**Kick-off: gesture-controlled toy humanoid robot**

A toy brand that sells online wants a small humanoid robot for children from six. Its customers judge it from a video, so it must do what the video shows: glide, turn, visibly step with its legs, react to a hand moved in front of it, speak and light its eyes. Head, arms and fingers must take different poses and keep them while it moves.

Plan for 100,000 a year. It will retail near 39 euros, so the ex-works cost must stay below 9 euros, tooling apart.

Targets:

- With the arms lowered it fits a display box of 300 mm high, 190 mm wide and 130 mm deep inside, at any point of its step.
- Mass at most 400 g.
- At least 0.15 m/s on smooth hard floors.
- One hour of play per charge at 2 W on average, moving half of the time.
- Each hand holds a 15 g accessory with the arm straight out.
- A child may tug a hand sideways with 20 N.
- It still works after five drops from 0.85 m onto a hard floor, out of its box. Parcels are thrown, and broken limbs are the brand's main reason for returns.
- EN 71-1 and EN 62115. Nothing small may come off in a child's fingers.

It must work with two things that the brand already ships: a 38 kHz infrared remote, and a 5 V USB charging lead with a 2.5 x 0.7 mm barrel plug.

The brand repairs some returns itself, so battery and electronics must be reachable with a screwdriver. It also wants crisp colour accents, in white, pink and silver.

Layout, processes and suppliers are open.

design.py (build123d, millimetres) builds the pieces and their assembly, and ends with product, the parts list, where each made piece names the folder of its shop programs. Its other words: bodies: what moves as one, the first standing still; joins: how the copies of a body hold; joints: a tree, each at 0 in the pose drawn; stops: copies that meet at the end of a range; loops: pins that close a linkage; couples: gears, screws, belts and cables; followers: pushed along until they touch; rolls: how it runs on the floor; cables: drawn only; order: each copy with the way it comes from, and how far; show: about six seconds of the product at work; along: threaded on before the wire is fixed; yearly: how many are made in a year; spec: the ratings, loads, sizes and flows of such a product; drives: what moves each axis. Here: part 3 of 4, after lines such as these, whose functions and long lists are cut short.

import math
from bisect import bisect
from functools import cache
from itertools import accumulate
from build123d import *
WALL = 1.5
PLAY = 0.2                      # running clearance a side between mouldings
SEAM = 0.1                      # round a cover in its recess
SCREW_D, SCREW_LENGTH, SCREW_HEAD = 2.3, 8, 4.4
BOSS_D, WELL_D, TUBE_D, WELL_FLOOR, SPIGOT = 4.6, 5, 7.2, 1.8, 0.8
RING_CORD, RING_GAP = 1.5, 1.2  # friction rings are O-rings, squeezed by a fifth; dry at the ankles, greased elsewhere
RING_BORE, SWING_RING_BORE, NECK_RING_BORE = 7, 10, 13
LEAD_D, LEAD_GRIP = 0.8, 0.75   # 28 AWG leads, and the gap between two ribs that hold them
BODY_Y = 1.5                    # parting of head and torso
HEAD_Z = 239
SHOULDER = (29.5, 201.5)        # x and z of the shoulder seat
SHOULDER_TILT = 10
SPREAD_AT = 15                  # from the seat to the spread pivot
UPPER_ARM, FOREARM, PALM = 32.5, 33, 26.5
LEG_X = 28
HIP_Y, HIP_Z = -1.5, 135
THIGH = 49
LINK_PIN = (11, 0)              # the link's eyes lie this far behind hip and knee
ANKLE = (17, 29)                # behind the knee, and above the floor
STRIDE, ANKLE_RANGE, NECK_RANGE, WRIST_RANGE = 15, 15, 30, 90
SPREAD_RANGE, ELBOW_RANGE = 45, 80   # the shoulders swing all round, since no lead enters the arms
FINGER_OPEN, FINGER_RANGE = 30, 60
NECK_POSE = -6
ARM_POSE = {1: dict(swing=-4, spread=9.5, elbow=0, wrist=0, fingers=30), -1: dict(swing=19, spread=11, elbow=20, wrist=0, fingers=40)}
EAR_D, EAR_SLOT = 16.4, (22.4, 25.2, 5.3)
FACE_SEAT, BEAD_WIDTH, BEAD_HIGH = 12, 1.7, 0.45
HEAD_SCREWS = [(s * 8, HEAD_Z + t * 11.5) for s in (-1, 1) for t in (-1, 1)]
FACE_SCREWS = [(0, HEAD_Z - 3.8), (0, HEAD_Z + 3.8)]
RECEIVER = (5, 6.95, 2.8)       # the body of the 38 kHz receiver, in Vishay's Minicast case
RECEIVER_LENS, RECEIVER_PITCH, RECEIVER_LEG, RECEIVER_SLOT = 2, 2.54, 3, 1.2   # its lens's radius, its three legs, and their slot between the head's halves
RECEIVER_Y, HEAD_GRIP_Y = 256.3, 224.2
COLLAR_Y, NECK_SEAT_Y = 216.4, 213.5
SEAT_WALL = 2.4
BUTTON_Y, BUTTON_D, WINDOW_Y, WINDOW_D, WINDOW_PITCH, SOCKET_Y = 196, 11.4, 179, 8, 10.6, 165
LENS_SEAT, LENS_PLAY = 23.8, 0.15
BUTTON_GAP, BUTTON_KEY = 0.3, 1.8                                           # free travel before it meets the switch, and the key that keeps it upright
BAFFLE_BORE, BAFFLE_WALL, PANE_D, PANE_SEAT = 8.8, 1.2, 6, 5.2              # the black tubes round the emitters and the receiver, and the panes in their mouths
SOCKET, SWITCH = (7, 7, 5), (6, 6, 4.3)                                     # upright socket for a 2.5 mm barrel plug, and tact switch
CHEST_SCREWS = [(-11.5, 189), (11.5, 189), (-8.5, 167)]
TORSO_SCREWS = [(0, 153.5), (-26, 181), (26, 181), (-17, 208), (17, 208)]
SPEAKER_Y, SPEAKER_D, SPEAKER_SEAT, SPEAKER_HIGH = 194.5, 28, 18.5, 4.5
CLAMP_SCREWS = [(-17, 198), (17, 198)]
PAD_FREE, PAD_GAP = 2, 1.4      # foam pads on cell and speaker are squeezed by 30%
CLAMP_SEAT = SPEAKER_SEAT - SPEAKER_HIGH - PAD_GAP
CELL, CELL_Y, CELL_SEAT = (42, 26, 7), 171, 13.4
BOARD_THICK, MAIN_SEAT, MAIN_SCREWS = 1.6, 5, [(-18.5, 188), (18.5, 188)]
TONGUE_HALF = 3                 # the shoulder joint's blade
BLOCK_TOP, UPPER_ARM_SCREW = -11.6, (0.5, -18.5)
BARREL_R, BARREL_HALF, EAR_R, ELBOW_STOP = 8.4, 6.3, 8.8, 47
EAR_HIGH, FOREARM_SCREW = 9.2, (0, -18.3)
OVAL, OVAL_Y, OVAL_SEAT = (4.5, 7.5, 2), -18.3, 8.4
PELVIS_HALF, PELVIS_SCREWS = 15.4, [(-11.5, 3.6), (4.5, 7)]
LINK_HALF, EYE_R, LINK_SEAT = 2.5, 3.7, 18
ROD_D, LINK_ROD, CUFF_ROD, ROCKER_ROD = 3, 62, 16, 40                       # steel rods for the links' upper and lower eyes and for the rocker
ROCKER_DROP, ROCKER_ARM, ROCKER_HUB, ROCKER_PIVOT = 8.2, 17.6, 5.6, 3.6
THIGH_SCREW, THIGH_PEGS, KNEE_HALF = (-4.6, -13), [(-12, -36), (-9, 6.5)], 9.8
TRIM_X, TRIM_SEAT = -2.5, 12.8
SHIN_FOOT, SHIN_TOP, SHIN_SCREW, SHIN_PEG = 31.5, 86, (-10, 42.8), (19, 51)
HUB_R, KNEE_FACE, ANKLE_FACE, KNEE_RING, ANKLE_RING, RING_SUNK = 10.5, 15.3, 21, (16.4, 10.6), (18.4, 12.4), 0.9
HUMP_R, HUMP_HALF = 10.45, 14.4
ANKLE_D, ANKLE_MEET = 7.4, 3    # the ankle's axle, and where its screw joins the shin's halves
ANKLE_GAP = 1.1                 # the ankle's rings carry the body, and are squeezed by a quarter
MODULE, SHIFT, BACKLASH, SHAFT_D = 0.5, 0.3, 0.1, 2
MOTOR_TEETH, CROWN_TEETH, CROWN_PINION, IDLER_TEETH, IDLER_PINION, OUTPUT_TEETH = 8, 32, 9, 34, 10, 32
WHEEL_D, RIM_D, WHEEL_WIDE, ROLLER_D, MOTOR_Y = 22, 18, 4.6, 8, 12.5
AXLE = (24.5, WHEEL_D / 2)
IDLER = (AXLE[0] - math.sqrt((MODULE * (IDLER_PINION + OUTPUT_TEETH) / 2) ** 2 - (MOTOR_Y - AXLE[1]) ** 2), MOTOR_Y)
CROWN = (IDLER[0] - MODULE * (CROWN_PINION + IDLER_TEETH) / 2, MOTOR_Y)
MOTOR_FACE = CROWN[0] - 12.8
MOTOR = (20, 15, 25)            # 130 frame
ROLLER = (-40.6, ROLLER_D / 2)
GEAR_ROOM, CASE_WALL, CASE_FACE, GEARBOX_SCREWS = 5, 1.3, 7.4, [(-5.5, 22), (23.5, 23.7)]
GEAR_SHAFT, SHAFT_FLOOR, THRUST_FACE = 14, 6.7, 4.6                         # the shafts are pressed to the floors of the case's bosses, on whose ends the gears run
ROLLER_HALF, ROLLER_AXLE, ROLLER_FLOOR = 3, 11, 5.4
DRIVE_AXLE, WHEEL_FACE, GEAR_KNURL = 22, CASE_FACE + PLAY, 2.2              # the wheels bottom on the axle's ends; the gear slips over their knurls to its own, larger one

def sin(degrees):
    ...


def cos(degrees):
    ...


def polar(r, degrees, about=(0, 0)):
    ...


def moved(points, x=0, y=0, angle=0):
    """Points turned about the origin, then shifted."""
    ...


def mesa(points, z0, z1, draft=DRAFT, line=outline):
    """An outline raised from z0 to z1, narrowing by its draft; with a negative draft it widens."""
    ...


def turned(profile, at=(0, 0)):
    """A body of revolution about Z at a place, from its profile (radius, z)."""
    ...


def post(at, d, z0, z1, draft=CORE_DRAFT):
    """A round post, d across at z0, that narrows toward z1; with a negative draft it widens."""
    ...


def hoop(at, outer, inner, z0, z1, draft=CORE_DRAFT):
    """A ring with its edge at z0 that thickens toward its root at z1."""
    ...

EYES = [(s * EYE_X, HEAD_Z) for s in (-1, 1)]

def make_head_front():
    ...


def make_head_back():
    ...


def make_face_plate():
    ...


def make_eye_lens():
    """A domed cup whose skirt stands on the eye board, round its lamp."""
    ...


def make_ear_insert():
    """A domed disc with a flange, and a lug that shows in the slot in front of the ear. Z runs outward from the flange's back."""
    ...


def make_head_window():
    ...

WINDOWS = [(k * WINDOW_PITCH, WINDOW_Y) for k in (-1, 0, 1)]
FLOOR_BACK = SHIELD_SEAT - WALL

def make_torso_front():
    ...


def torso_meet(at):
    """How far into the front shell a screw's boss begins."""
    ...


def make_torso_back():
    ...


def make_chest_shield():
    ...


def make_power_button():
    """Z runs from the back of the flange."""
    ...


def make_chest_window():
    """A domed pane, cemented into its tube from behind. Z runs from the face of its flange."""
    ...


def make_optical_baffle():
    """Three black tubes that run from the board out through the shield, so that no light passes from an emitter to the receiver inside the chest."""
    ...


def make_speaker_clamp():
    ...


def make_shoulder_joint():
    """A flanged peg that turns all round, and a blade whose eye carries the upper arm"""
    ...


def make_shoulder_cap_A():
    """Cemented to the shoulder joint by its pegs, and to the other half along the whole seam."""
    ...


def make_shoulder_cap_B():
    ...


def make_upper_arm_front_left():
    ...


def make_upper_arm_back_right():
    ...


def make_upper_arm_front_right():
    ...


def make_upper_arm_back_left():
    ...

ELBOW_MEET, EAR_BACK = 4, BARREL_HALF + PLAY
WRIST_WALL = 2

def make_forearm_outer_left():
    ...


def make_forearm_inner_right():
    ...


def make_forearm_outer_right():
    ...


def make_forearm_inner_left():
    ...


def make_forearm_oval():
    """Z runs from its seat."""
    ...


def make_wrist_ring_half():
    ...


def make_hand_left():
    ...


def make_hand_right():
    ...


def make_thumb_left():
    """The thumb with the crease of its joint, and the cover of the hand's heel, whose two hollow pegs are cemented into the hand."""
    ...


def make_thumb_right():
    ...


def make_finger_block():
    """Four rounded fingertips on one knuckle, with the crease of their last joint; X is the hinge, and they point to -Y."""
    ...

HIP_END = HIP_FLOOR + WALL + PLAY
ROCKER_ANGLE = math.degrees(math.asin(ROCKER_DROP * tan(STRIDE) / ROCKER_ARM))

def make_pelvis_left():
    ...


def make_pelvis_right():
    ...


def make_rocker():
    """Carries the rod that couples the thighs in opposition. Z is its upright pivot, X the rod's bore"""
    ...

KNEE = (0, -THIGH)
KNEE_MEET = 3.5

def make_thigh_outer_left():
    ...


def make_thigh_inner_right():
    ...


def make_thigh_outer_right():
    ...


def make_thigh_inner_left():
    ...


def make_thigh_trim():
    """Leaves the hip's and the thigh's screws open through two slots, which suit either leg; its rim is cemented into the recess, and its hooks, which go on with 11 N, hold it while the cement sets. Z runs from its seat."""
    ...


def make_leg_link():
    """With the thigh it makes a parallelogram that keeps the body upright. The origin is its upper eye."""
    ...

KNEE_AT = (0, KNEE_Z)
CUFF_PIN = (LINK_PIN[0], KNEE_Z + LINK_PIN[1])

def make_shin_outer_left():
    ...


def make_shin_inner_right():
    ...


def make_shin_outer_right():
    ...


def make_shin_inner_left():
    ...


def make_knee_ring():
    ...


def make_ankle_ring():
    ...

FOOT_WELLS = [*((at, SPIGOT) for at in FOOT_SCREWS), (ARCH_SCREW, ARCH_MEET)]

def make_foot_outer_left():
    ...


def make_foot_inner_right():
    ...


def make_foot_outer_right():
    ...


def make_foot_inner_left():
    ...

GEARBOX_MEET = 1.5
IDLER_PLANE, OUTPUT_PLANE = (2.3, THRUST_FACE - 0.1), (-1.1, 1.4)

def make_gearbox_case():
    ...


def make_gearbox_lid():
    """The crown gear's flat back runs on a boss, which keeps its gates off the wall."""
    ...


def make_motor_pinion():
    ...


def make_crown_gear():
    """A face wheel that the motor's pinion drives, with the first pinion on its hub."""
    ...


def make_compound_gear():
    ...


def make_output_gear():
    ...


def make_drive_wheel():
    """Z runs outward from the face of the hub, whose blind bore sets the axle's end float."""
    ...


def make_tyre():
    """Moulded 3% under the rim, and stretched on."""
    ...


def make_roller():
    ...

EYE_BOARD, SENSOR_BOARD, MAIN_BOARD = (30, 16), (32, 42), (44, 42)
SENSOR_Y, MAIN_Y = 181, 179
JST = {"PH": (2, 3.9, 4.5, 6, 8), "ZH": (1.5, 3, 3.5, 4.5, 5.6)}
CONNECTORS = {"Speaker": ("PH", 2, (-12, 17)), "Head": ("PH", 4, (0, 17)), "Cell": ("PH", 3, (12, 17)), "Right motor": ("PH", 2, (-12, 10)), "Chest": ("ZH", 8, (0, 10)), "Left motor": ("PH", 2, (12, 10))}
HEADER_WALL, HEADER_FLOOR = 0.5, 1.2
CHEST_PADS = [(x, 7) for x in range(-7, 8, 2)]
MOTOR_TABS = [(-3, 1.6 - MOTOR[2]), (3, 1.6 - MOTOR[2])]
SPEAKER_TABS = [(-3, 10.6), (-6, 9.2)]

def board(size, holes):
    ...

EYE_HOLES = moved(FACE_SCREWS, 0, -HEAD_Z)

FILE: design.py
SENSOR_HOLES = moved(CHEST_SCREWS, 0, -SENSOR_Y)
MAIN_HOLES = moved(MAIN_SCREWS, 0, -MAIN_Y)


def make_eye_board():
    return board(EYE_BOARD, EYE_HOLES)


def make_sensor_board():
    return board(SENSOR_BOARD, SENSOR_HOLES)


def make_main_board():
    return board(MAIN_BOARD, MAIN_HOLES)


# ---------------------------------------------------------------- Bought parts
SWITCH_BODY, SWITCH_TRAVEL, PLUNGER_D, PLUNGER_FOOT = 3.5, 0.25, 3.5, 1.5
CELL_PAD, SPEAKER_PAD = (30, 18, PAD_FREE), (6, 4, PAD_FREE)


def make_screw():
    """Pan head tapping screw with a cross recess."""
    r = SCREW_D / 2
    with BuildPart() as part:
        add(turned([(0, -SCREW_LENGTH), (0.25, -SCREW_LENGTH), (r, 1.84 - SCREW_LENGTH), (r, 0), (SCREW_HEAD / 2, 0), (SCREW_HEAD / 2, 1.1), (1.45, 1.9), (0, 1.9)]))
        with BuildSketch(Plane.XY.offset(0.9)):
            Rectangle(2.2, 0.5)
            Rectangle(0.5, 2.2)
        extrude(amount=1, mode=Mode.SUBTRACT)
    return part.part


def make_washer():
    with BuildPart() as part:
        add(hoop((0, 0), 7, 3.2, 0, 0.5, 0))
    return part.part


def o_ring(bore):
    with BuildPart() as part:
        Torus((bore + RING_CORD) / 2, RING_CORD / 2)
    return part.part


def knurl(d, z0, z1, proud):
    """A straight knurl, drawn as its ridges lie once they have bitten"""
    return mesa([polar(d / 2 + (-0.08 if k % 2 else proud), 15 * k) for k in range(24)], z0, z1, 0)


def knurled(d, length, *bands):
    """A toy maker's shaft of hard-drawn wire, centred on its origin. A band runs from and to a place, and its ridges stand so far proud."""
    r, end = d / 2, length / 2
    with BuildPart() as part:
        add(turned([(0, -end), (r - 0.2, -end), (r, 0.2 - end), (r, end - 0.2), (r - 0.2, end), (0, end)]))
        add([post((0, 0), d + 1, z0, z1, 0) for z0, z1, _ in bands], mode=Mode.SUBTRACT)
        add([knurl(d, *band) for band in bands])
    return part.part


def make_drive_axle():
    """The knurl under the output gear is rolled up higher than those under the wheels."""
    end, seat_from, seat_to = DRIVE_AXLE / 2 - 0.3, -GEAR_ROOM + 2 * PLAY, OUTPUT_PLANE[1]
    with BuildPart() as part:
        add(knurled(SHAFT_D, DRIVE_AXLE, (-end, 2.5 - end, 0.015), (end - 2.5, end, 0.015)))
        with Locations((0, 0, (seat_from + seat_to) / 2)):
            add(knurled(GEAR_KNURL, seat_to - seat_from, (-2, 2, 0.015)))
    return part.part


def make_knuckle_pin():
    """ISO 13337 light spring pin, 2.3 across when free: it is fast in the long knuckle, and rubs in the hand's short eyes so that the fingers stay set."""
    r, length = SHAFT_D / 2 + 0.04, 22
    with BuildPart() as part:
        add(turned([(r - 0.2, 0), (r - 0.1, 0), (r, 0.4), (r, length - 0.4), (r - 0.1, length), (r - 0.2, length)]))
        Box(0.2, r + 1, length, align=(Align.CENTER, Align.MIN, Align.MIN), mode=Mode.SUBTRACT)
    return part.part


def block(size):
    with BuildPart() as part:
        Box(*size, align=(Align.CENTER, Align.CENTER, Align.MIN))
    return part.part


def make_motor():
    """130 frame: the shaft is on +Z from the front face, the flats lie across Y."""
    with BuildPart() as part:
        with BuildSketch():
            Circle(MOTOR[0] / 2)
            Rectangle(MOTOR[0], MOTOR[1], mode=Mode.INTERSECT)
        extrude(amount=-MOTOR[2])
        add([post((0, 0), 6, 0, 1.6, 0), post((0, 0), 10, -MOTOR[2], -MOTOR[2] - 2, 0)])
        add(post((0, 0), SHAFT_D + 0.06, -MOTOR[2], 2, 0), mode=Mode.SUBTRACT)
        with Locations(*((x, MOTOR[1] / 2 + 1, z) for x, z in MOTOR_TABS)):
            Box(1.5, 2, 0.3)
    return part.part


def make_motor_shaft():
    with BuildPart() as part:
        add([post((0, 0), SHAFT_D, 0.1 - MOTOR[2], 3, 0), knurl(SHAFT_D, 3, 7, 0.015), post((0, 0), SHAFT_D, 7, 9.4, 0)])
    return part.part


def make_capacitor():
    with BuildPart() as part:
        add(turned([(0, 0), (2.2, 0, 0.7), (2.2, 2, 0.7), (0, 2)]))
    return part.part


def make_speaker():
    """Z runs from the back of the magnet to the rim."""
    with BuildPart() as part:
        add(turned([(0, 0), (6.5, 0), (6.5, 1.8), (12, 2.7), (SPEAKER_D / 2, 2.7), (SPEAKER_D / 2, SPEAKER_HIGH), (12.6, SPEAKER_HIGH), (5, 3.2), (0, 3.8)]))
        add([post((-x, y), 1.6, 1.6, 2.7, 0) for x, y in SPEAKER_TABS])
    return part.part


def make_lamp():
    """3 mm, without its leads."""
    with BuildPart() as part:
        add(turned([(0, 0), (1.9, 0), (1.9, 1), (1.5, 1), (1.5, 5.15, 1.45), (0, 5.15)]))
    return part.part


def make_plug(series, ways, tight=0.04):
    """A JST housing with its key and the flange that it is gripped by; it holds by friction, and the origin is its header's."""
    pitch, ends, depth, _, mated = JST[series]
    wide = pitch * (ways - 1) + ends
    with BuildPart() as part:
        with BuildSketch(Plane.XY.offset(HEADER_FLOOR)):
            Rectangle(wide - 2 * HEADER_WALL + tight, depth - 2 * HEADER_WALL)
            Rectangle(1.2, depth / 2, align=(Align.CENTER, Align.MIN))
        extrude(amount=mated - HEADER_FLOOR)
        with BuildSketch(Plane.XY.offset(mated)):
            Rectangle(wide - 0.1, depth)
        extrude(amount=-0.8)
    return part.part


def make_connector(series, ways):
    """A JST top-entry header, without its pins."""
    pitch, ends, depth, high, _ = JST[series]
    with BuildPart() as part:
        Box(pitch * (ways - 1) + ends, depth, high, align=(Align.CENTER, Align.CENTER, Align.MIN))
        add(make_plug(series, ways, 0), mode=Mode.SUBTRACT)
    return part.part


def make_gesture_receiver():
    """Everlight IRM-H638T, which lies on its back and looks up from the board."""
    with BuildPart() as part:
        Box(4, 5, 2.5, align=(Align.CENTER, Align.CENTER, Align.MIN))
        add(turned([(0, 2.5), (1.5, 2.5), (1.5, 4, 1.45), (0, 4)], (0, 1)))
        with GridLocations(1, 2.54, 1, 2):
            Box(7, 0.5, 0.4, align=(Align.CENTER, Align.CENTER, Align.MIN))
    return part.part


def make_remote_receiver():
    """Vishay TSOP38238 with its legs cut short. Y runs up from the foot of its body, and its lens looks along Z."""
    wide, high, thick = RECEIVER
    with BuildPart() as part:
        Box(wide, high, thick, align=(Align.CENTER, Align.MIN, Align.CENTER))
        add(turned([(0, thick / 2), (RECEIVER_LENS, thick / 2), (RECEIVER_LENS, thick / 2 + RECEIVER_LENS, RECEIVER_LENS - 0.05), (0, thick / 2 + RECEIVER_LENS)], (0, high - wide / 2)))
        with GridLocations(RECEIVER_PITCH, 1, 3, 1):
            Box(0.7, RECEIVER_LEG, 0.5, align=(Align.CENTER, Align.MAX, Align.CENTER))
    return part.part


def make_socket():
    with BuildPart() as part:
        Box(*SOCKET, align=(Align.CENTER, Align.CENTER, Align.MIN))
        add(hoop((0, 0), 2.8, 0.7, 0.8, SOCKET[2], 0), mode=Mode.SUBTRACT)
    return part.part


def make_switch():
    with BuildPart() as part:
        Box(*SWITCH[:2], SWITCH_BODY, align=(Align.CENTER, Align.CENTER, Align.MIN))
        add(post((0, 0), PLUNGER_D + 0.1, PLUNGER_FOOT - SWITCH_TRAVEL, SWITCH_BODY, 0), mode=Mode.SUBTRACT)
    return part.part


def make_switch_plunger():
    with BuildPart() as part:
        add(post((0, 0), PLUNGER_D, PLUNGER_FOOT, SWITCH[2], 0))
    return part.part


# Where the links stand. side: 1 is the robot's left, -1 its right.
FRONTAL = Location(Plane.XZ)    # X to the left, Y up, Z forward
LATERAL = Location(Plane.YZ)    # X backward, Y up, Z to the left
TORSO_AT = Pos(0, BODY_Y, 0) * FRONTAL
HEAD_AT = TORSO_AT * Rot(0, NECK_POSE, 0)
PELVIS_AT = Pos(0, HIP_Y, HIP_Z) * LATERAL


def arm_frames(side):
    pose = ARM_POSE[side]
    seat = TORSO_AT * Pos(side * SHOULDER[0], SHOULDER[1]) * Rot(0, 90 - 90 * side, 0) * Rot(0, 0, SHOULDER_TILT)
    shoulder = seat * Rot(-side * pose["swing"], 0, 0)
    upper = shoulder * Pos(SPREAD_AT, 0) * Rot(0, 0, pose["spread"])
    fore = upper * Pos(0, -UPPER_ARM) * Rot(0, 90 * side, 0) * Rot(0, 0, -pose["elbow"])
    hand = fore * Pos(0, -FOREARM) * Rot(0, side * pose["wrist"], 0)
    fingers = hand * Pos(0, -PALM) * Rot(0, 90 - 90 * side, 0) * Rot(FINGER_OPEN + pose["fingers"], 0, 0)
    return dict(shoulder=shoulder, upper=upper, fore=fore, hand=hand, fingers=fingers)


def leg_frames(side):
    swing = Rot(0, 0, -side * STRIDE)
    hip = PELVIS_AT * Pos(0, 0, side * LEG_X)
    step = Pos(-side * THIGH * sin(STRIDE), -HIP_Z)
    return dict(thigh=hip * swing, link=hip * Pos(*LINK_PIN) * swing, shin=hip * step)


ARM, LEG = {s: arm_frames(s) for s in (1, -1)}, {s: leg_frames(s) for s in (1, -1)}
SIDES = (1, -1)
OVER = Rot(0, 180, 0)
ROCKER_AT = Pos(0, HIP_Y, HIP_Z - ROCKER_DROP) * Rot(0, 0, -ROCKER_ANGLE)
CHEST_AT = TORSO_AT * Pos(0, 0, FLOOR_BACK)
MAIN_TOP = TORSO_AT * Pos(0, MAIN_Y, BOARD_THICK - MAIN_SEAT)
EYES_AT = HEAD_AT * Pos(0, 0, FACE_SEAT - WALL)
# Each wheel is turned so that a gap meets its driver's tooth
OUTPUT_WAY = math.degrees(math.atan2(AXLE[1] - IDLER[1], AXLE[0] - IDLER[0]))
PINION_PHASE, IDLER_PHASE = 180 / MOTOR_TEETH, 180 / IDLER_TEETH
OUTPUT_PHASE = OUTPUT_WAY + (180 - (IDLER_PHASE - OUTPUT_WAY) * IDLER_PINION) / OUTPUT_TEETH


def facing(frame, at, z, way):
    """A place at z from a frame's parting on the side given by way, with its own Z pointing to that side."""
    return frame * Pos(*at, way * z) * (Location() if way > 0 else OVER)


def motor_at(side):
    return LEG[side]["shin"] * Pos(MOTOR_FACE, MOTOR_Y) * Rot(0, 90, 0)


if __name__ == "__main__":
    screw, friction_ring, lamp = make_screw(), o_ring(RING_BORE), make_lamp()
    gear_shaft, roller_axle, cuff_rod = (knurled(d, length, (length / 2 - grip, length / 2 - 0.3, 0.015)) for d, length, grip in ((SHAFT_D, GEAR_SHAFT, 1.9), (SHAFT_D, ROLLER_AXLE, 1.9), (ROD_D, CUFF_ROD, 4.8)))
    drive_axle = make_drive_axle()
    shins = [LEG[s]["shin"] for s in SIDES]
    connector = lambda name: MAIN_TOP * Pos(*CONNECTORS[name][2]) * make_connector(*CONNECTORS[name][:2])
    plug = lambda name: MAIN_TOP * Pos(*CONNECTORS[name][2]) * make_plug(*CONNECTORS[name][:2])
    assembly = Compound(children=[
        TORSO_AT * make_torso_front(),  # Torso front-1
        TORSO_AT * make_torso_back(),  # Torso back-1
        TORSO_AT * make_chest_shield(),  # Chest shield-1
        TORSO_AT * Pos(0, BUTTON_Y, LENS_SEAT - 1.1) * make_power_button(),  # Power button-1
        *[TORSO_AT * Pos(*at, FLOOR_BACK + PANE_SEAT) * make_chest_window() for at in WINDOWS],  # Chest window
        CHEST_AT * Pos(0, WINDOW_Y) * make_optical_baffle(),  # Optical baffle-1
        CHEST_AT * Pos(0, SENSOR_Y, -BOARD_THICK) * make_sensor_board(),  # Sensor board-1
        *[CHEST_AT * Pos(*at) * lamp for at in WINDOWS[::2]],  # Infrared emitter
        CHEST_AT * Pos(0, WINDOW_Y) * make_gesture_receiver(),  # Gesture receiver-1
        CHEST_AT * Pos(0, BUTTON_Y) * make_switch(),  # Power switch-1
        CHEST_AT * Pos(0, BUTTON_Y) * make_switch_plunger(),  # Switch plunger-1
        CHEST_AT * Pos(0, SOCKET_Y) * make_socket(),  # Charge socket-1
        *[facing(CHEST_AT, at, BOARD_THICK, -1) * screw for at in CHEST_SCREWS],  # Chest screw
        facing(TORSO_AT, (0, SPEAKER_Y), SPEAKER_SEAT - SPEAKER_HIGH, -1) * make_speaker(),  # Speaker-1
        TORSO_AT * Pos(0, CLAMP_SCREWS[0][1], -CLAMP_SEAT - PAD_GAP) * block(SPEAKER_PAD),  # Speaker pad-1
        TORSO_AT * Pos(0, CLAMP_SCREWS[0][1], -CLAMP_SEAT) * make_speaker_clamp(),  # Speaker clamp-1
        *[TORSO_AT * Pos(*at, WELL_FLOOR - CLAMP_SEAT) * screw for at in CLAMP_SCREWS],  # Clamp screw
        TORSO_AT * Pos(0, CELL_Y, -CELL_SEAT) * block(CELL),  # Cell-1
        TORSO_AT * Pos(0, CELL_Y, CELL[2] - CELL_SEAT) * block(CELL_PAD),  # Cell pad-1
        TORSO_AT * Pos(0, MAIN_Y, -MAIN_SEAT) * make_main_board(),  # Main board-1
        connector("Speaker"),  # Speaker connector-1
        connector("Head"),  # Head connector-1
        connector("Cell"),  # Cell connector-1
        connector("Right motor"),  # Right motor connector-1
        connector("Chest"),  # Chest connector-1
        connector("Left motor"),  # Left motor connector-1
        plug("Speaker"),  # Speaker plug-1
        plug("Head"),  # Head plug-1
        plug("Cell"),  # Cell plug-1
        plug("Right motor"),  # Right motor plug-1
        plug("Chest"),  # Chest plug-1
        plug("Left motor"),  # Left motor plug-1
        *[TORSO_AT * Pos(*at, BOARD_THICK - MAIN_SEAT) * screw for at in MAIN_SCREWS],  # Board screw
        *[facing(TORSO_AT, at, WELL_FLOOR - torso_meet(at), -1) * screw for at in TORSO_SCREWS],  # Torso screw
        HEAD_AT * make_head_front(),  # Head front-1
        HEAD_AT * make_head_back(),  # Head back-1
        HEAD_AT * make_face_plate(),  # Face plate-1
        HEAD_AT * make_head_window(),  # Head window-1
        *[EYES_AT * Pos(*at) * make_eye_lens() for at in EYES],  # Eye lens
        *[EYES_AT * Pos(*at) * lamp for at in EYES],  # Eye lamp
        EYES_AT * Pos(0, HEAD_Z, -BOARD_THICK) * make_eye_board(),  # Eye board-1
        *[facing(EYES_AT, at, BOARD_THICK, -1) * screw for at in FACE_SCREWS],  # Face screw
        *[HEAD_AT * Pos(s * (EAR_SLOT[1] - SEAM), HEAD_Z) * Rot(90, 0, 0) * Rot(0, 90 * s, 0) * make_ear_insert() for s in SIDES],  # Ear insert
        HEAD_AT * Pos(0, RECEIVER_Y) * make_remote_receiver(),  # Remote receiver-1
        *[facing(HEAD_AT, at, WELL_FLOOR, -1) * screw for at in HEAD_SCREWS],  # Head screw
        HEAD_AT * Pos(0, NECK_SEAT_Y - RING_GAP / 2) * Rot(90, 0, 0) * o_ring(NECK_RING_BORE),  # Neck friction ring-1
        *[ARM[s]["shoulder"] * make_shoulder_joint() for s in SIDES],  # Shoulder joint
        *[ARM[s]["shoulder"] * make_shoulder_cap_A() for s in SIDES],  # Shoulder cap A
        *[ARM[s]["shoulder"] * make_shoulder_cap_B() for s in SIDES],  # Shoulder cap B
        *[ARM[s]["shoulder"] * Pos(-SEAT_WALL - RING_GAP / 2, 0) * Rot(0, 90, 0) * o_ring(SWING_RING_BORE) for s in SIDES],  # Swing friction ring
        ARM[1]["upper"] * make_upper_arm_front_left(),  # Upper arm front left-1
        ARM[1]["upper"] * make_upper_arm_back_left(),  # Upper arm back left-1
        ARM[-1]["upper"] * make_upper_arm_front_right(),  # Upper arm front right-1
        ARM[-1]["upper"] * make_upper_arm_back_right(),  # Upper arm back right-1
        *[facing(ARM[s]["upper"], (0, 0), TONGUE_HALF + RING_GAP / 2, -s) * friction_ring for s in SIDES],  # Spread friction ring
        *[facing(ARM[s]["upper"], at, WELL_FLOOR, -s) * screw for s in SIDES for at in ((0, 0), UPPER_ARM_SCREW)],  # Upper arm screw
        ARM[1]["fore"] * make_forearm_outer_left(),  # Forearm outer left-1
        ARM[1]["fore"] * make_forearm_inner_left(),  # Forearm inner left-1
        ARM[-1]["fore"] * make_forearm_outer_right(),  # Forearm outer right-1
        ARM[-1]["fore"] * make_forearm_inner_right(),  # Forearm inner right-1
        *[facing(ARM[s]["fore"], (0, 0), BARREL_HALF + RING_GAP / 2 - 0.05, -s) * friction_ring for s in SIDES],  # Elbow friction ring
        *[facing(ARM[s]["fore"], at, meet + WELL_FLOOR, -s) * screw for s in SIDES for at, meet in (((0, 0), ELBOW_MEET), (FOREARM_SCREW, 1))],  # Forearm screw
        *[facing(ARM[s]["fore"], (0, OVAL_Y), OVAL_SEAT, s) * make_forearm_oval() for s in SIDES],  # Forearm oval
        *[facing(ARM[s]["fore"], (0, 0), 0, s * half) * make_wrist_ring_half() for s in SIDES for half in SIDES],  # Wrist ring half
        ARM[1]["hand"] * make_hand_left(),  # Hand left-1
        ARM[-1]["hand"] * make_hand_right(),  # Hand right-1
        ARM[1]["hand"] * make_thumb_left(),  # Thumb left-1
        ARM[-1]["hand"] * make_thumb_right(),  # Thumb right-1
        *[ARM[s]["hand"] * Pos(0, WRIST_WALL + RING_GAP / 2) * Rot(90, 0, 0) * friction_ring for s in SIDES],  # Wrist friction ring
        *[ARM[s]["fingers"] * make_finger_block() for s in SIDES],  # Finger block
        *[ARM[s]["hand"] * Pos(-11, -PALM) * Rot(0, 90, 0) * make_knuckle_pin() for s in SIDES],  # Knuckle pin
        PELVIS_AT * make_pelvis_left(),  # Pelvis left-1
        PELVIS_AT * make_pelvis_right(),  # Pelvis right-1
        *[facing(PELVIS_AT, at, WELL_FLOOR - 3, 1) * screw for at in PELVIS_SCREWS],  # Pelvis screw
        ROCKER_AT * make_rocker(),  # Rocker-1
        ROCKER_AT * Rot(0, 90, 0) * knurled(ROD_D, ROCKER_ROD, (-4.5, 4.5, 0.015)),  # Rocker rod-1
        PELVIS_AT * Pos(*LINK_PIN) * knurled(ROD_D, LINK_ROD, (LINK_SEAT, LINK_SEAT + 6.5, 0.06)),  # Link rod-1
        *[facing(PELVIS_AT, (0, 0), HIP_END, s) * make_washer() for s in SIDES],  # Hip washer
        *[facing(PELVIS_AT, (0, 0), HIP_END + 0.5, s) * screw for s in SIDES],  # Hip screw
        LEG[1]["thigh"] * make_thigh_outer_left(),  # Thigh outer left-1
        LEG[1]["thigh"] * make_thigh_inner_left(),  # Thigh inner left-1
        LEG[-1]["thigh"] * make_thigh_outer_right(),  # Thigh outer right-1
        LEG[-1]["thigh"] * make_thigh_inner_right(),  # Thigh inner right-1
        *[facing(LEG[s]["thigh"], THIGH_SCREW, WELL_FLOOR, s) * screw for s in SIDES],  # Thigh screw
        *[facing(LEG[s]["thigh"], (TRIM_X, 0), TRIM_SEAT, s) * make_thigh_trim() for s in SIDES],  # Thigh trim
        *[LEG[s]["link"] * make_leg_link() for s in SIDES],  # Leg link
        shins[0] * make_shin_outer_left(),  # Shin outer left-1
        shins[0] * make_shin_inner_left(),  # Shin inner left-1
        shins[1] * make_shin_outer_right(),  # Shin outer right-1
        shins[1] * make_shin_inner_right(),  # Shin inner right-1
        *[facing(LEG[s]["shin"], at, WELL_FLOOR - meet, -s) * screw for s in SIDES for at, meet in ((KNEE_AT, KNEE_MEET), (SHIN_SCREW, 2), (ANKLE, ANKLE_MEET))],  # Shin screw
        *[facing(LEG[s]["shin"], CUFF_PIN, 0, s) * cuff_rod for s in SIDES],  # Cuff rod
        *[facing(LEG[s]["shin"], KNEE_AT, KNEE_FACE - RING_SUNK, s) * make_knee_ring() for s in SIDES],  # Knee ring
        *[facing(LEG[s]["shin"], ANKLE, ANKLE_FACE - RING_SUNK, s) * make_ankle_ring() for s in SIDES],  # Ankle ring
        *[facing(LEG[s]["shin"], ANKLE, HUMP_HALF + ANKLE_GAP / 2, s * half) * friction_ring for s in SIDES for half in SIDES],  # Ankle friction ring
        shins[0] * make_foot_outer_left(),  # Foot outer left-1
        shins[0] * make_foot_inner_left(),  # Foot inner left-1
        shins[1] * make_foot_outer_right(),  # Foot outer right-1
        shins[1] * make_foot_inner_right(),  # Foot inner right-1
        *[facing(LEG[s]["shin"], at, meet + WELL_FLOOR, -s) * screw for s in SIDES for at, meet in FOOT_WELLS],  # Foot screw
        *[foot * make_gearbox_case() for foot in shins],  # Gearbox case
        *[foot * make_gearbox_lid() for foot in shins],  # Gearbox lid
        *[facing(foot, at, GEARBOX_MEET + WELL_FLOOR, -1) * screw for foot in shins for at in GEARBOX_SCREWS],  # Gearbox screw
        *[motor_at(s) * make_motor() for s in SIDES],  # Motor
        *[motor_at(s) * make_motor_shaft() for s in SIDES],  # Motor shaft
        *[motor_at(s) * Pos(0, MOTOR[1] / 2, 5.2 - MOTOR[2]) * Rot(-90, 0, 0) * make_capacitor() for s in SIDES],  # Motor capacitor
        *[motor_at(s) * Pos(0, 0, 2.6) * Rot(0, 0, PINION_PHASE) * make_motor_pinion() for s in SIDES],  # Motor pinion
        *[foot * Pos(*CROWN) * make_crown_gear() for foot in shins],  # Crown gear
        *[foot * Pos(*IDLER) * Rot(0, 0, IDLER_PHASE) * make_compound_gear() for foot in shins],  # Compound gear
        *[foot * Pos(*AXLE) * Rot(0, 0, OUTPUT_PHASE) * make_output_gear() for foot in shins],  # Output gear
        *[foot * Pos(*at, SHAFT_FLOOR - GEAR_SHAFT / 2) * gear_shaft for foot in shins for at in (CROWN, IDLER)],  # Gear shaft
        *[foot * Pos(*AXLE) * drive_axle for foot in shins],  # Drive axle
        *[facing(foot, AXLE, WHEEL_FACE, s) * make_drive_wheel() for foot in shins for s in SIDES],  # Drive wheel
        *[facing(foot, AXLE, WHEEL_FACE, s) * make_tyre() for foot in shins for s in SIDES],  # Tyre
        *[foot * Pos(*ROLLER) * make_roller() for foot in shins],  # Roller
        *[foot * Pos(*ROLLER, ROLLER_FLOOR - ROLLER_AXLE / 2) * roller_axle for foot in shins],  # Roller axle
    ])


# ---------------------------------------------------------------- Product
def point(frame, *at):
    return [round(v, 3) for v in (frame * Pos(*at)).position]


def way(frame, *along):
    return [round(v, 6) for v in (frame * Pos(*along)).position - frame.position]


def copies(name, first, count=1):
    return [f"{name}-{k}" for k in range(first, first + count)]


def hinge(name, on, moves, frame, axis, at=(0, 0), **more):
    return dict(name=name, type="hinge", on=on, moves=moves, at=point(frame, *at), axis=way(frame, *axis), **more)


def put(names, frame=None, along=(0, 0, 1), travel=40, **more):
    names = [names] if isinstance(names, str) else names
    return {"put": names, **({"from": way(frame, *along), "travel": travel} if frame else {}), **more}


def group(name, *steps):
    return {"group": name, "steps": list(steps)}


WHITE, PINK, SILVER, BLACK = "#f3eeee plastic", "#fb5f78 plastic", "silver paint", "#1c1c1e plastic"
POM = "acetal (POM)"
HANDED = ["Upper arm front", "Upper arm back", "Forearm outer", "Forearm inner", "Hand", "Thumb", "Pelvis", "Thigh outer", "Thigh inner", "Shin outer", "Shin inner", "Foot outer", "Foot inner"]
MADE = [
    ("ABS", WHITE, ["Torso front", "Torso back", "Chest shield", "Speaker clamp", "Head front", "Head back", "Face plate", "Finger block", "Gearbox case", "Gearbox lid", "Shoulder joint",
                    *(f"{name} {hand}" for name in HANDED for hand in ("left", "right"))]),
    ("ABS", PINK, ["Ear insert", "Shoulder cap A", "Shoulder cap B", "Forearm oval", "Thigh trim", "Knee ring", "Ankle ring"]),
    ("ABS", SILVER, ["Power button", "Wrist ring half"]),
    ("ABS", BLACK, ["Optical baffle"]),
    ("PC", "#14100f plastic", ["Chest window", "Head window"]),
    ("PC", "#2b1c18 plastic", ["Eye lens"]),
    (POM, BLACK, ["Leg link", "Roller"]),
    (POM, "#f1eee4 plastic", ["Rocker", "Motor pinion", "Crown gear", "Compound gear", "Output gear", "Drive wheel"]),
    ("TPE", "black rubber", ["Tyre"]),
    ("FR4", "green", ["Main board", "Sensor board", "Eye board"]),
]
SWITCH_NAME = "tact switch 6 x 6 x 4.3, 12 V 50 mA, 1.6 N"
MOTOR_NAME = "brushed DC motor, 130 frame, 3.7 V 0.35 A 9000 rpm, knurled shaft"
pieces = {name: dict(folder=name.lower().replace(" ", "_"), material=material, finish=finish) for material, finish, names in MADE for name in names}
pieces |= {f"{name} screw": {"bought": "TAPPING 2.3x8"} for name in ("Chest", "Clamp", "Board", "Torso", "Face", "Head", "Upper arm", "Forearm", "Pelvis", "Hip", "Thigh", "Shin", "Foot", "Gearbox")}
pieces |= {f"{name} friction ring": {"bought": "ORING 7x1.5"} for name in ("Spread", "Elbow", "Wrist", "Ankle")}
pieces |= {f"{name} {kind}": dict(bought=f"JST {series} {ways}-pin {sold}, {2 if series == 'PH' else 1} A", finish="#f4efdc plastic", material="PA6", grams=round(0.05 * ways, 2))
           for name, (series, ways, _) in CONNECTORS.items() for kind, sold in (("connector", "header"), ("plug", "keyed plug with crimp contacts"))}
pieces |= {
    "Neck friction ring": {"bought": "ORING 13x1.5"},
    "Swing friction ring": {"bought": "ORING 10x1.5"},
    "Hip washer": {"bought": "ISO7089 M3"},
    "Knuckle pin": dict(bought="light slotted spring pin ISO 13337 2 x 22", finish="steel", material="stainless spring steel 301", grams=0.2, flexible=True),
    "Gear shaft": dict(bought="knurled steel shaft 2 x 14", finish="steel", material="spring steel", grams=0.35),
    "Drive axle": dict(bought="knurled steel shaft 2 x 22", finish="steel", material="spring steel", grams=0.55),
    "Rocker rod": dict(bought="knurled steel shaft 3 x 40", finish="steel", material="spring steel", grams=2.2),
    "Cuff rod": dict(bought="knurled steel shaft 3 x 16", finish="steel", material="spring steel", grams=0.9),
    "Link rod": dict(bought="knurled steel shaft 3 x 62", finish="steel", material="spring steel", grams=3.4),
    "Roller axle": dict(bought="knurled steel shaft 2 x 11", finish="steel", material="spring steel", grams=0.27),
    "Motor": dict(bought=MOTOR_NAME, finish="zinc steel", material="steel", grams=16),
    "Motor shaft": dict(bought=MOTOR_NAME, finish="steel", material="steel", grams=0.85),
    "Motor capacitor": dict(bought="ceramic suppression capacitor 100 nF 50 V", finish="#c8842c plastic", material="ceramic", grams=0.1),
    "Cell": dict(bought="lithium polymer battery 3.7 V 0.6 Ah with protection board and thermistor", finish="#2c5cb8 plastic", material="lithium polymer", grams=14),
    "Cell pad": dict(bought="self-adhesive foam pad 30 x 18 x 2", finish="dark grey foam", material="foam", grams=0.1),
    "Speaker pad": dict(bought="self-adhesive foam pad 6 x 4 x 2", finish="dark grey foam", material="foam", grams=0.01),
    "Speaker": dict(bought="speaker 28 mm 8 ohm 0.5 W", finish="zinc steel", material="steel", grams=5),
    "Eye lamp": dict(bought="blue LED 3 mm 3 V 10 mA", finish="#3d7bff plastic", material="epoxy", grams=0.1),
    "Infrared emitter": dict(bought="infrared LED 3 mm 940 nm 1.3 V 20 mA 0.03 W", finish="clear", material="epoxy", grams=0.1),
    "Gesture receiver": dict(bought="infrared receiver module IRM-H638T 38 kHz 2.7 to 5.5 V, surface mount, top view", finish="black plastic", material="epoxy", grams=0.12),
    "Remote receiver": dict(bought="infrared receiver module TSOP38238 38 kHz 2.5 to 5.5 V, side view", finish="black plastic", material="epoxy", grams=0.4),
    "Power switch": dict(bought=SWITCH_NAME, finish="black plastic", material="PA6", grams=0.25),
    "Switch plunger": dict(bought=SWITCH_NAME, finish="black plastic", material="PA6", grams=0.03),
    "Charge socket": dict(bought="upright DC socket for a 2.5 x 0.7 barrel plug, 5 V 1 A", finish="black plastic", material="PA6", grams=0.5),
}

HEADERS, PLUGS = ([f"{name} {kind}-1" for name in CONNECTORS] for kind in ("connector", "plug"))
SENSORS = [*copies("Infrared emitter", 1, 2), "Gesture receiver-1", "Power switch-1", "Charge socket-1"]

# The left shin is the datum: the body rises and sinks over it as the legs pass each other
bodies = {
    "left shin": [],
    "torso": [*(f"{name}-1" for name in ("Torso front", "Torso back", "Chest shield", "Optical baffle", "Sensor board", "Speaker", "Speaker clamp", "Cell", "Cell pad", "Main board", "Pelvis left", "Pelvis right", "Link rod", "Speaker pad")),
              *SENSORS, *HEADERS, *PLUGS, *copies("Chest window", 1, 3), *copies("Chest screw", 1, 3), *copies("Torso screw", 1, 5),
              *(copy for name in ("Clamp screw", "Board screw", "Pelvis screw", "Hip washer", "Hip screw") for copy in copies(name, 1, 2))],
    "head": ["Head front-1", "Head back-1", "Face plate-1", "Head window-1", "Eye board-1", "Remote receiver-1", "Neck friction ring-1", *copies("Eye lens", 1, 2), *copies("Eye lamp", 1, 2),
             *copies("Face screw", 1, 2), *copies("Ear insert", 1, 2), *copies("Head screw", 1, 4)],
    "rocker": ["Rocker-1", "Rocker rod-1"],
    "button": ["Power button-1"],
    "plunger": ["Switch plunger-1"],
}
# Caps, ovals, trims, rings, thumbs and windows are solvent-cemented, so that a child cannot pull them off; the foam pads are self-adhesive
joins = [["Head window-1", "Head front-1", "glue"], *([name, "Eye board-1", "solder"] for name in copies("Eye lamp", 1, 2)), ["Cell pad-1", "Cell-1", "glue"], ["Speaker pad-1", "Speaker-1", "glue"],
         ["Rocker rod-1", "Rocker-1", "press"], ["Link rod-1", "Pelvis left-1", "press"],
         *([name, "Sensor board-1", "solder"] for name in SENSORS), *([name, "Main board-1", "solder"] for name in HEADERS),
         *([name, "Optical baffle-1", "glue"] for name in copies("Chest window", 1, 3)), *([*pair, "press"] for pair in zip(PLUGS, HEADERS))]
joints = [
    hinge("neck", "torso", "head", HEAD_AT, (0, 1, 0), (0, COLLAR_Y), range=[-NECK_RANGE - NECK_POSE, NECK_RANGE - NECK_POSE], holds_by=["Neck friction ring-1", "Torso front-1"]),
    hinge("rocker", "torso", "rocker", ROCKER_AT, (0, 0, 1), range=[0, 2 * ROCKER_ANGLE]),
]
stops = [dict(joint=joint["name"], at=end, between=pair) for joint, pair in zip(joints, (["Head front-1", "Torso front-1"], ["Rocker rod-1", "Pelvis left-1"])) for end in joint["range"]]

joints += [dict(name=name, type="slide", on="torso", moves=name, at=point(CHEST_AT, 0, BUTTON_Y, SWITCH[2]), axis=[0, 1, 0], range=[0, travel])
           for name, travel in (("button", BUTTON_GAP + SWITCH_TRAVEL), ("plunger", SWITCH_TRAVEL))]
stops += [dict(joint="button", at=0, between=["Power button-1", "Chest shield-1"]), dict(joint="plunger", at=SWITCH_TRAVEL, between=["Switch plunger-1", "Power switch-1"])]
followers = [dict(joint="plunger", between=["Switch plunger-1", "Power button-1"], toward=-1)]
loops, couples, drives, wheels, arm_steps, leg_steps = [], [], [], [], [], []
TIP_RISE, TIP_REACH = ROCKER_DROP * (1 / cos(STRIDE) - 1), ROCKER_ARM * (1 - cos(ROCKER_ANGLE))    # how far the rocker's tip slides in the thigh's window
RATIO = CROWN_TEETH / MOTOR_TEETH * IDLER_TEETH / CROWN_PINION * OUTPUT_TEETH / IDLER_PINION

for s, n, hand in ((1, 1, "left"), (-1, 2, "right")):
    arm, leg, pose, foot = ARM[s], LEG[s], ARM_POSE[s], LEG[s]["shin"]
    its = lambda name, count=1: copies(name, count * (n - 1) + 1, count)
    one = lambda name: f"{name}-{n}"
    own = lambda name: f"{name} {hand}-1"
    span = lambda name, low, high: [low - pose[name], high - pose[name]]
    outward, inward = (0, 0, s), (0, 0, -s)
    bodies |= {f"{hand} {name}": members for name, members in {
        "shoulder": [one("Shoulder joint"), one("Shoulder cap A"), one("Shoulder cap B"), one("Swing friction ring")],
        "upper arm": [own("Upper arm front"), own("Upper arm back"), one("Spread friction ring"), *its("Upper arm screw", 2)],
        "forearm": [own("Forearm outer"), own("Forearm inner"), one("Elbow friction ring"), one("Forearm oval"), *its("Forearm screw", 2), *its("Wrist ring half", 2)],
        "hand": [own("Hand"), own("Thumb"), one("Wrist friction ring")],
        "fingers": [one("Finger block"), one("Knuckle pin")],
        "thigh": [own("Thigh outer"), own("Thigh inner"), one("Thigh screw"), one("Thigh trim")],
        "link": [one("Leg link")],
        "shin": [own("Shin outer"), own("Shin inner"), one("Knee ring"), one("Ankle ring"), one("Cuff rod"), *its("Shin screw", 3), *its("Ankle friction ring", 2)],
        "foot": [own("Foot outer"), own("Foot inner"), one("Gearbox case"), one("Gearbox lid"), one("Motor"), one("Motor capacitor"), one("Roller axle"), *its("Foot screw", 3), *its("Gearbox screw", 2), *its("Gear shaft", 2)],
        "rotor": [one("Motor shaft"), one("Motor pinion")],
        "crown gear": [one("Crown gear")],
        "compound gear": [one("Compound gear")],
        "wheels": [one("Drive axle"), one("Output gear"), *its("Drive wheel", 2), *its("Tyre", 2)],
        "roller": [one("Roller")],
    }.items()}
    joins += [[a, b, "glue"] for a, b in (
        (one("Shoulder cap A"), one("Shoulder joint")), (one("Shoulder cap B"), one("Shoulder joint")), (one("Shoulder cap A"), one("Shoulder cap B")), (one("Forearm oval"), own("Forearm outer")),
        *zip(its("Wrist ring half", 2), (own("Forearm outer"), own("Forearm inner"))), (own("Thumb"), own("Hand")),
        (one("Knee ring"), own("Shin outer")), (one("Ankle ring"), own("Shin outer")), (one("Thigh trim"), own("Thigh outer")))]
    joins += [[a, b, "press"] for a, b in (
        (one("Knuckle pin"), one("Finger block")), (one("Motor pinion"), one("Motor shaft")), (one("Output gear"), one("Drive axle")), (one("Cuff rod"), own("Shin outer")),
        *((shaft, one("Gearbox case")) for shaft in (*its("Gear shaft", 2), one("Roller axle"))),
        *((wheel, one("Drive axle")) for wheel in its("Drive wheel", 2)), *zip(its("Tyre", 2), its("Drive wheel", 2)))]
    joins += [[one("Thigh trim"), own("Thigh outer"), "snap"], [one("Motor capacitor"), one("Motor"), "solder"]]
    body = lambda name: name if name == "torso" else f"{hand} {name}"
    link = lambda name, on, moves, *place, **more: hinge(f"{hand} {name}", body(on), body(moves), *place, **more)
    down = lambda name, upper, lower, frame, sense, *at, **more: link(name, *(upper, lower)[::-s], frame, (0, 0, -s * sense), *at, **more)
    stride = sorted((0, -2 * s * STRIDE))
    joints += [
        link("shoulder swing", "torso", "shoulder", arm["shoulder"], (-s, 0, 0), holds_by=[one("Swing friction ring"), "Torso front-1"]),
        link("shoulder spread", "shoulder", "upper arm", arm["upper"], (0, 0, 1), range=span("spread", 0, SPREAD_RANGE), holds_by=[one("Spread friction ring"), one("Shoulder joint")]),
        link("elbow", "upper arm", "forearm", arm["fore"], (0, 0, -1), range=span("elbow", 0, ELBOW_RANGE), holds_by=[one("Elbow friction ring"), own("Upper arm front")]),
        link("wrist", "forearm", "hand", arm["hand"], (0, s, 0), range=span("wrist", -WRIST_RANGE, WRIST_RANGE), holds_by=[one("Wrist friction ring"), own("Forearm outer")]),
        link("fingers", "hand", "fingers", arm["fingers"], (1, 0, 0), range=span("fingers", 0, FINGER_RANGE), holds_by=[one("Knuckle pin"), own("Hand")]),
        down("hip", "torso", "thigh", leg["thigh"], -1, range=stride),
        down("knee", "thigh", "shin", leg["thigh"], 1, KNEE, range=stride),
        link("link", "torso", "link", leg["link"], (0, 0, -1), range=stride),
        link("ankle", "shin", "foot", foot, (0, 0, -1), ANKLE, range=[-ANKLE_RANGE, ANKLE_RANGE], lifted=True, holds_by=[its("Ankle friction ring", 2)[0], own("Foot outer")]),
        link("wheel", "foot", "wheels", foot, (0, 0, 1), AXLE),
        link("compound gear", "foot", "compound gear", foot, (0, 0, 1), IDLER),
        link("crown gear", "foot", "crown gear", foot, (0, 0, 1), CROWN),
        link("rotor", "foot", "rotor", motor_at(s), (0, 0, 1)),
        link("roller", "foot", "roller", foot, (0, 0, 1), ROLLER),
    ]
    loops += [dict(between=[f"{hand} link", f"{hand} shin"], at=point(foot, *CUFF_PIN), axis=[1, 0, 0]),
              dict(between=[f"{hand} thigh", "rocker"], type="slot", at=point(ROCKER_AT, s * ROCKER_ARM, 0, 0), axis=[1, 0, 0], along=way(leg["thigh"], *Vector(0, TIP_RISE, s * TIP_REACH).normalized()))]
    couples += [dict(follows=f"{hand} compound gear", drive=f"{hand} wheel", ratio=-OUTPUT_TEETH / IDLER_PINION, between=[one("Compound gear"), one("Output gear")]),
                dict(follows=f"{hand} crown gear", drive=f"{hand} compound gear", ratio=-IDLER_TEETH / CROWN_PINION, between=[one("Crown gear"), one("Compound gear")]),
                dict(follows=f"{hand} rotor", drive=f"{hand} crown gear", ratio=-CROWN_TEETH / MOTOR_TEETH, between=[one("Motor pinion"), one("Crown gear")])]
    # The peak is the torque at the bridge's limit of 0.55 A; the tyres skid at about half of it
    drives.append(dict(joint=f"{hand} wheel", by=[one("Motor"), one("Motor shaft")], rated=0.015, peak=0.024, speed=round(9000 / RATIO * 6)))
    stops += [dict(joint=f"{hand} {name}", at=end, between=pair) for name, ends, pair in (
        ("shoulder spread", span("spread", 0, SPREAD_RANGE), [own("Upper arm front"), one("Shoulder joint")]),
        ("fingers", span("fingers", 0, FINGER_RANGE), [one("Finger block"), own("Hand")]), ("ankle", (-ANKLE_RANGE, ANKLE_RANGE), [own("Shin outer"), own("Foot outer")])) for end in ends]
    wheels += [[f"{hand} wheel", *its("Tyre", 2)], [f"{hand} roller", one("Roller")]]

    left, right = (0, 0, 1), (0, 0, -1)
    leg_steps += [
        group(f"{hand} motor", put([one("Motor"), one("Motor shaft")]), put(one("Motor pinion"), motor_at(s), travel=12), put(one("Motor capacitor"), foot, (0, 1, 0), 6)),
        group(f"{hand} axle", put(one("Drive axle")), put(one("Output gear"), foot, right, 20)),
        *(group(f"{hand} wheel {k + 1}", put(wheel), put(tyre, foot, along, 8)) for k, (wheel, tyre, along) in enumerate(zip(its("Drive wheel", 2), its("Tyre", 2), (left, right)))),
        group(f"{hand} drive", put(one("Gearbox case")), put([*its("Gear shaft", 2), one("Roller axle")], foot, right, 15), put([one("Compound gear"), one("Roller")], foot, right, 15),
              put(f"@{hand} axle", foot, right, 28), put(f"@{hand} motor", foot, right, 25), put(one("Crown gear"), foot, right, 20), put(one("Gearbox lid"), foot, right, 25),
              put(its("Gearbox screw", 2), foot, right, 15), put(f"@{hand} wheel 1", foot, left, 12), put(f"@{hand} wheel 2", foot, right, 12)),
        group(f"{hand} foot", put(own("Foot outer")), put(f"@{hand} drive", foot, inward), put(own("Foot inner"), foot, inward), put(its("Foot screw", 3), foot, inward)),
        group(f"{hand} inner shin", put(own("Shin inner")), put(its("Ankle friction ring", 2)[1], foot, outward, 20)),
        group(f"{hand} leg", put(own("Shin outer")), put([one("Knee ring"), one("Ankle ring")], foot, outward, 6), put(one("Cuff rod"), foot, inward, 15), put(its("Ankle friction ring", 2)[0], foot, inward, 20), put(f"@{hand} foot", foot, inward, 50),
              put(own("Thigh outer"), foot, inward), put(one("Leg link"), foot, inward), put(own("Thigh inner"), foot, inward), put(one("Thigh screw"), foot, outward, 25),
              put(f"@{hand} inner shin", foot, inward), put(its("Shin screw", 3), foot, inward)),
    ]
    fore, upper = arm["fore"], arm["upper"]
    arm_steps += [
        group(f"{hand} hand", put(own("Hand")), put(one("Finger block"), arm["hand"], inward, 20), put(one("Knuckle pin"), arm["hand"], (-1, 0, 0), 26), put(own("Thumb"), arm["hand"], inward, 20),
              put(one("Wrist friction ring"), arm["hand"], (0, 1, 0), 8)),
        group(f"{hand} upper arm", put(own("Upper arm back")), put(one("Spread friction ring"), upper, outward, 10), put(one("Shoulder joint"), upper, outward, 15), put(own("Upper arm front"), upper, outward, 20),
              put(its("Upper arm screw", 2), upper, inward, 20), put(one("Shoulder cap A"), upper, left, 25), put(one("Shoulder cap B"), upper, right, 25), put(one("Swing friction ring"), arm["shoulder"], (-1, 0, 0), 8)),
        group(f"{hand} inner forearm", put(own("Forearm inner")), put(one("Elbow friction ring"), fore, outward, 10)),
        group(f"{hand} arm", put(own("Forearm outer")), put(f"@{hand} upper arm", fore, inward), put(f"@{hand} hand", fore, inward, 30), put(f"@{hand} inner forearm", fore, inward, 20),
              put(its("Forearm screw", 2), fore, inward, 16), put([one("Forearm oval"), its("Wrist ring half", 2)[0]], fore, outward, 15), put(its("Wrist ring half", 2)[1], fore, inward, 15)),
    ]

FRONT, BACK = (0, 0, 1), (0, 0, -1)
# Each motor's plug goes through the window of the inner thigh before that half is fitted, and its leads drop into the slot of the pelvis as the leg slides on.
# The back shell lies open while legs, head and arms go in and all six plugs are pushed home from above; the front shell stands open beside it on its 80 mm harness.
order = [
    *leg_steps, *arm_steps,
    group("rocker", put("Rocker-1"), put("Rocker rod-1", ROCKER_AT, (1, 0, 0), 26)),
    group("legs", put("Pelvis right-1"), put("@rocker", ROCKER_AT, (1, 0, 0), 25), put("Pelvis left-1", ROCKER_AT, (1, 0, 0), 25), put(copies("Pelvis screw", 1, 2), PELVIS_AT, (0, 0, 1), 30),
          put("Link rod-1", PELVIS_AT, (0, 0, 1), 60),
          *(step for s, n, hand in ((1, 1, "left"), (-1, 2, "right")) for step in (put(name, PELVIS_AT, (0, 0, s)) for name in (f"@{hand} leg", f"Hip washer-{n}", f"Hip screw-{n}", f"Thigh trim-{n}")))),
    group("eye board", put("Eye board-1"), put(copies("Eye lamp", 1, 2), HEAD_AT, FRONT, 8)),
    group("head", put("Head front-1"), put("Head window-1", HEAD_AT, FRONT, 12), put("Face plate-1", HEAD_AT, FRONT, 15), put(copies("Eye lens", 1, 2), HEAD_AT, BACK, 25), put("@eye board", HEAD_AT, BACK, 25),
          put(copies("Face screw", 1, 2), HEAD_AT, BACK, 25), put([*copies("Ear insert", 1, 2), "Remote receiver-1"], HEAD_AT, BACK, 25), put("Head back-1", HEAD_AT, BACK, 30),
          put(copies("Head screw", 1, 4), HEAD_AT, BACK, 30), put("Neck friction ring-1", HEAD_AT, (0, -1, 0), 8)),
    group("sensor board", put("Sensor board-1"), put([*SENSORS, "Switch plunger-1"], TORSO_AT, FRONT, 8)),
    group("main board", put("Main board-1"), put(HEADERS, TORSO_AT, FRONT, 10)),
    group("shield", put("Chest shield-1"), put("Power button-1", TORSO_AT, BACK, 12)),
    group("optics", put("Optical baffle-1"), put(copies("Chest window", 1, 3), TORSO_AT, BACK, 10)),
    group("front", put("Torso front-1"), put("@shield", TORSO_AT, FRONT, 15), put("@optics", TORSO_AT, BACK, 30), put("@sensor board", TORSO_AT, BACK, 30), put(copies("Chest screw", 1, 3), TORSO_AT, BACK, 30)),
    put("Torso back-1"), put("Speaker-1", TORSO_AT), put("Speaker pad-1", TORSO_AT), put("Speaker clamp-1", TORSO_AT), put(copies("Clamp screw", 1, 2), TORSO_AT), put("Cell-1", TORSO_AT), put("Cell pad-1", TORSO_AT),
    put("@main board", TORSO_AT), put(copies("Board screw", 1, 2), TORSO_AT),
    put("@legs", TORSO_AT, FRONT, 70), put("@head", TORSO_AT, FRONT, 50), put("@left arm", TORSO_AT, FRONT, 50), put("@right arm", TORSO_AT, FRONT, 50),
    put([name for name in PLUGS if name != "Cell plug-1"], TORSO_AT, FRONT, 6), put("Cell plug-1", TORSO_AT, FRONT, 6),
    put("@front", TORSO_AT, FRONT, 30), put(copies("Torso screw", 1, 5), TORSO_AT, BACK, 45),
]

RED, DARK, YELLOW, BLUE, GREEN, GREY, ORANGE, BROWN = (f"{colour} plastic" for colour in ("red", "black", "yellow", "blue", "green", "grey", "orange", "brown"))


def lead(finish, start, end, *stations, d=LEAD_D):
    """A lead (28 AWG; 30 in the chest harness) through stations (body, frame, x, y, z); start and end are its directions in the first and the last frame."""
    spots = [Vector(*point(frame, *at)) for _, frame, *at in stations]
    ways = [way(stations[0][1], *start), *(((b - a).normalized() + (c - b).normalized()).normalized() for a, b, c in zip(spots, spots[1:], spots[2:])), way(stations[-1][1], *end)]
    return dict(d=d, finish=finish, through=[[station[0], list(spot), [round(v, 3) for v in along]] for station, spot, along in zip(stations, spots, ways)])


def from_plug(name, k, toward):
    """The stations by which a lead leaves way k of a plug on the main board and bends up or down."""
    series, ways, (x, y) = CONNECTORS[name]
    pitch, *_, mated = JST[series]
    x += pitch * (k - (ways - 1) / 2)
    return [("torso", MAIN_TOP, x, y, mated), ("torso", MAIN_TOP, x, y + toward * 3.6, mated + 3.6)]


def chest_lead(k, finish):
    """It hangs in a long loop between the two boards, so that the front shell can stand open beside the back one."""
    (x, y), slant = CHEST_PADS[k], k - (len(CHEST_PADS) - 1) / 2
    loop = [("torso", TORSO_AT, along + slant, height, z) for along, height, z in ((-6.5, 172, 5.6), (-13, 157.5, 5.6), (-13.8, 154.3, 8.9), (-13, 157.5, 12.2), (-6.5, 172, 11.8))]
    return lead(finish, FRONT, FRONT, *from_plug("Chest", k, -1), *loop, ("torso", BOARD_BACK, x, y - 3.8, -3.8), ("torso", BOARD_BACK, x, y, 0), d=0.7)
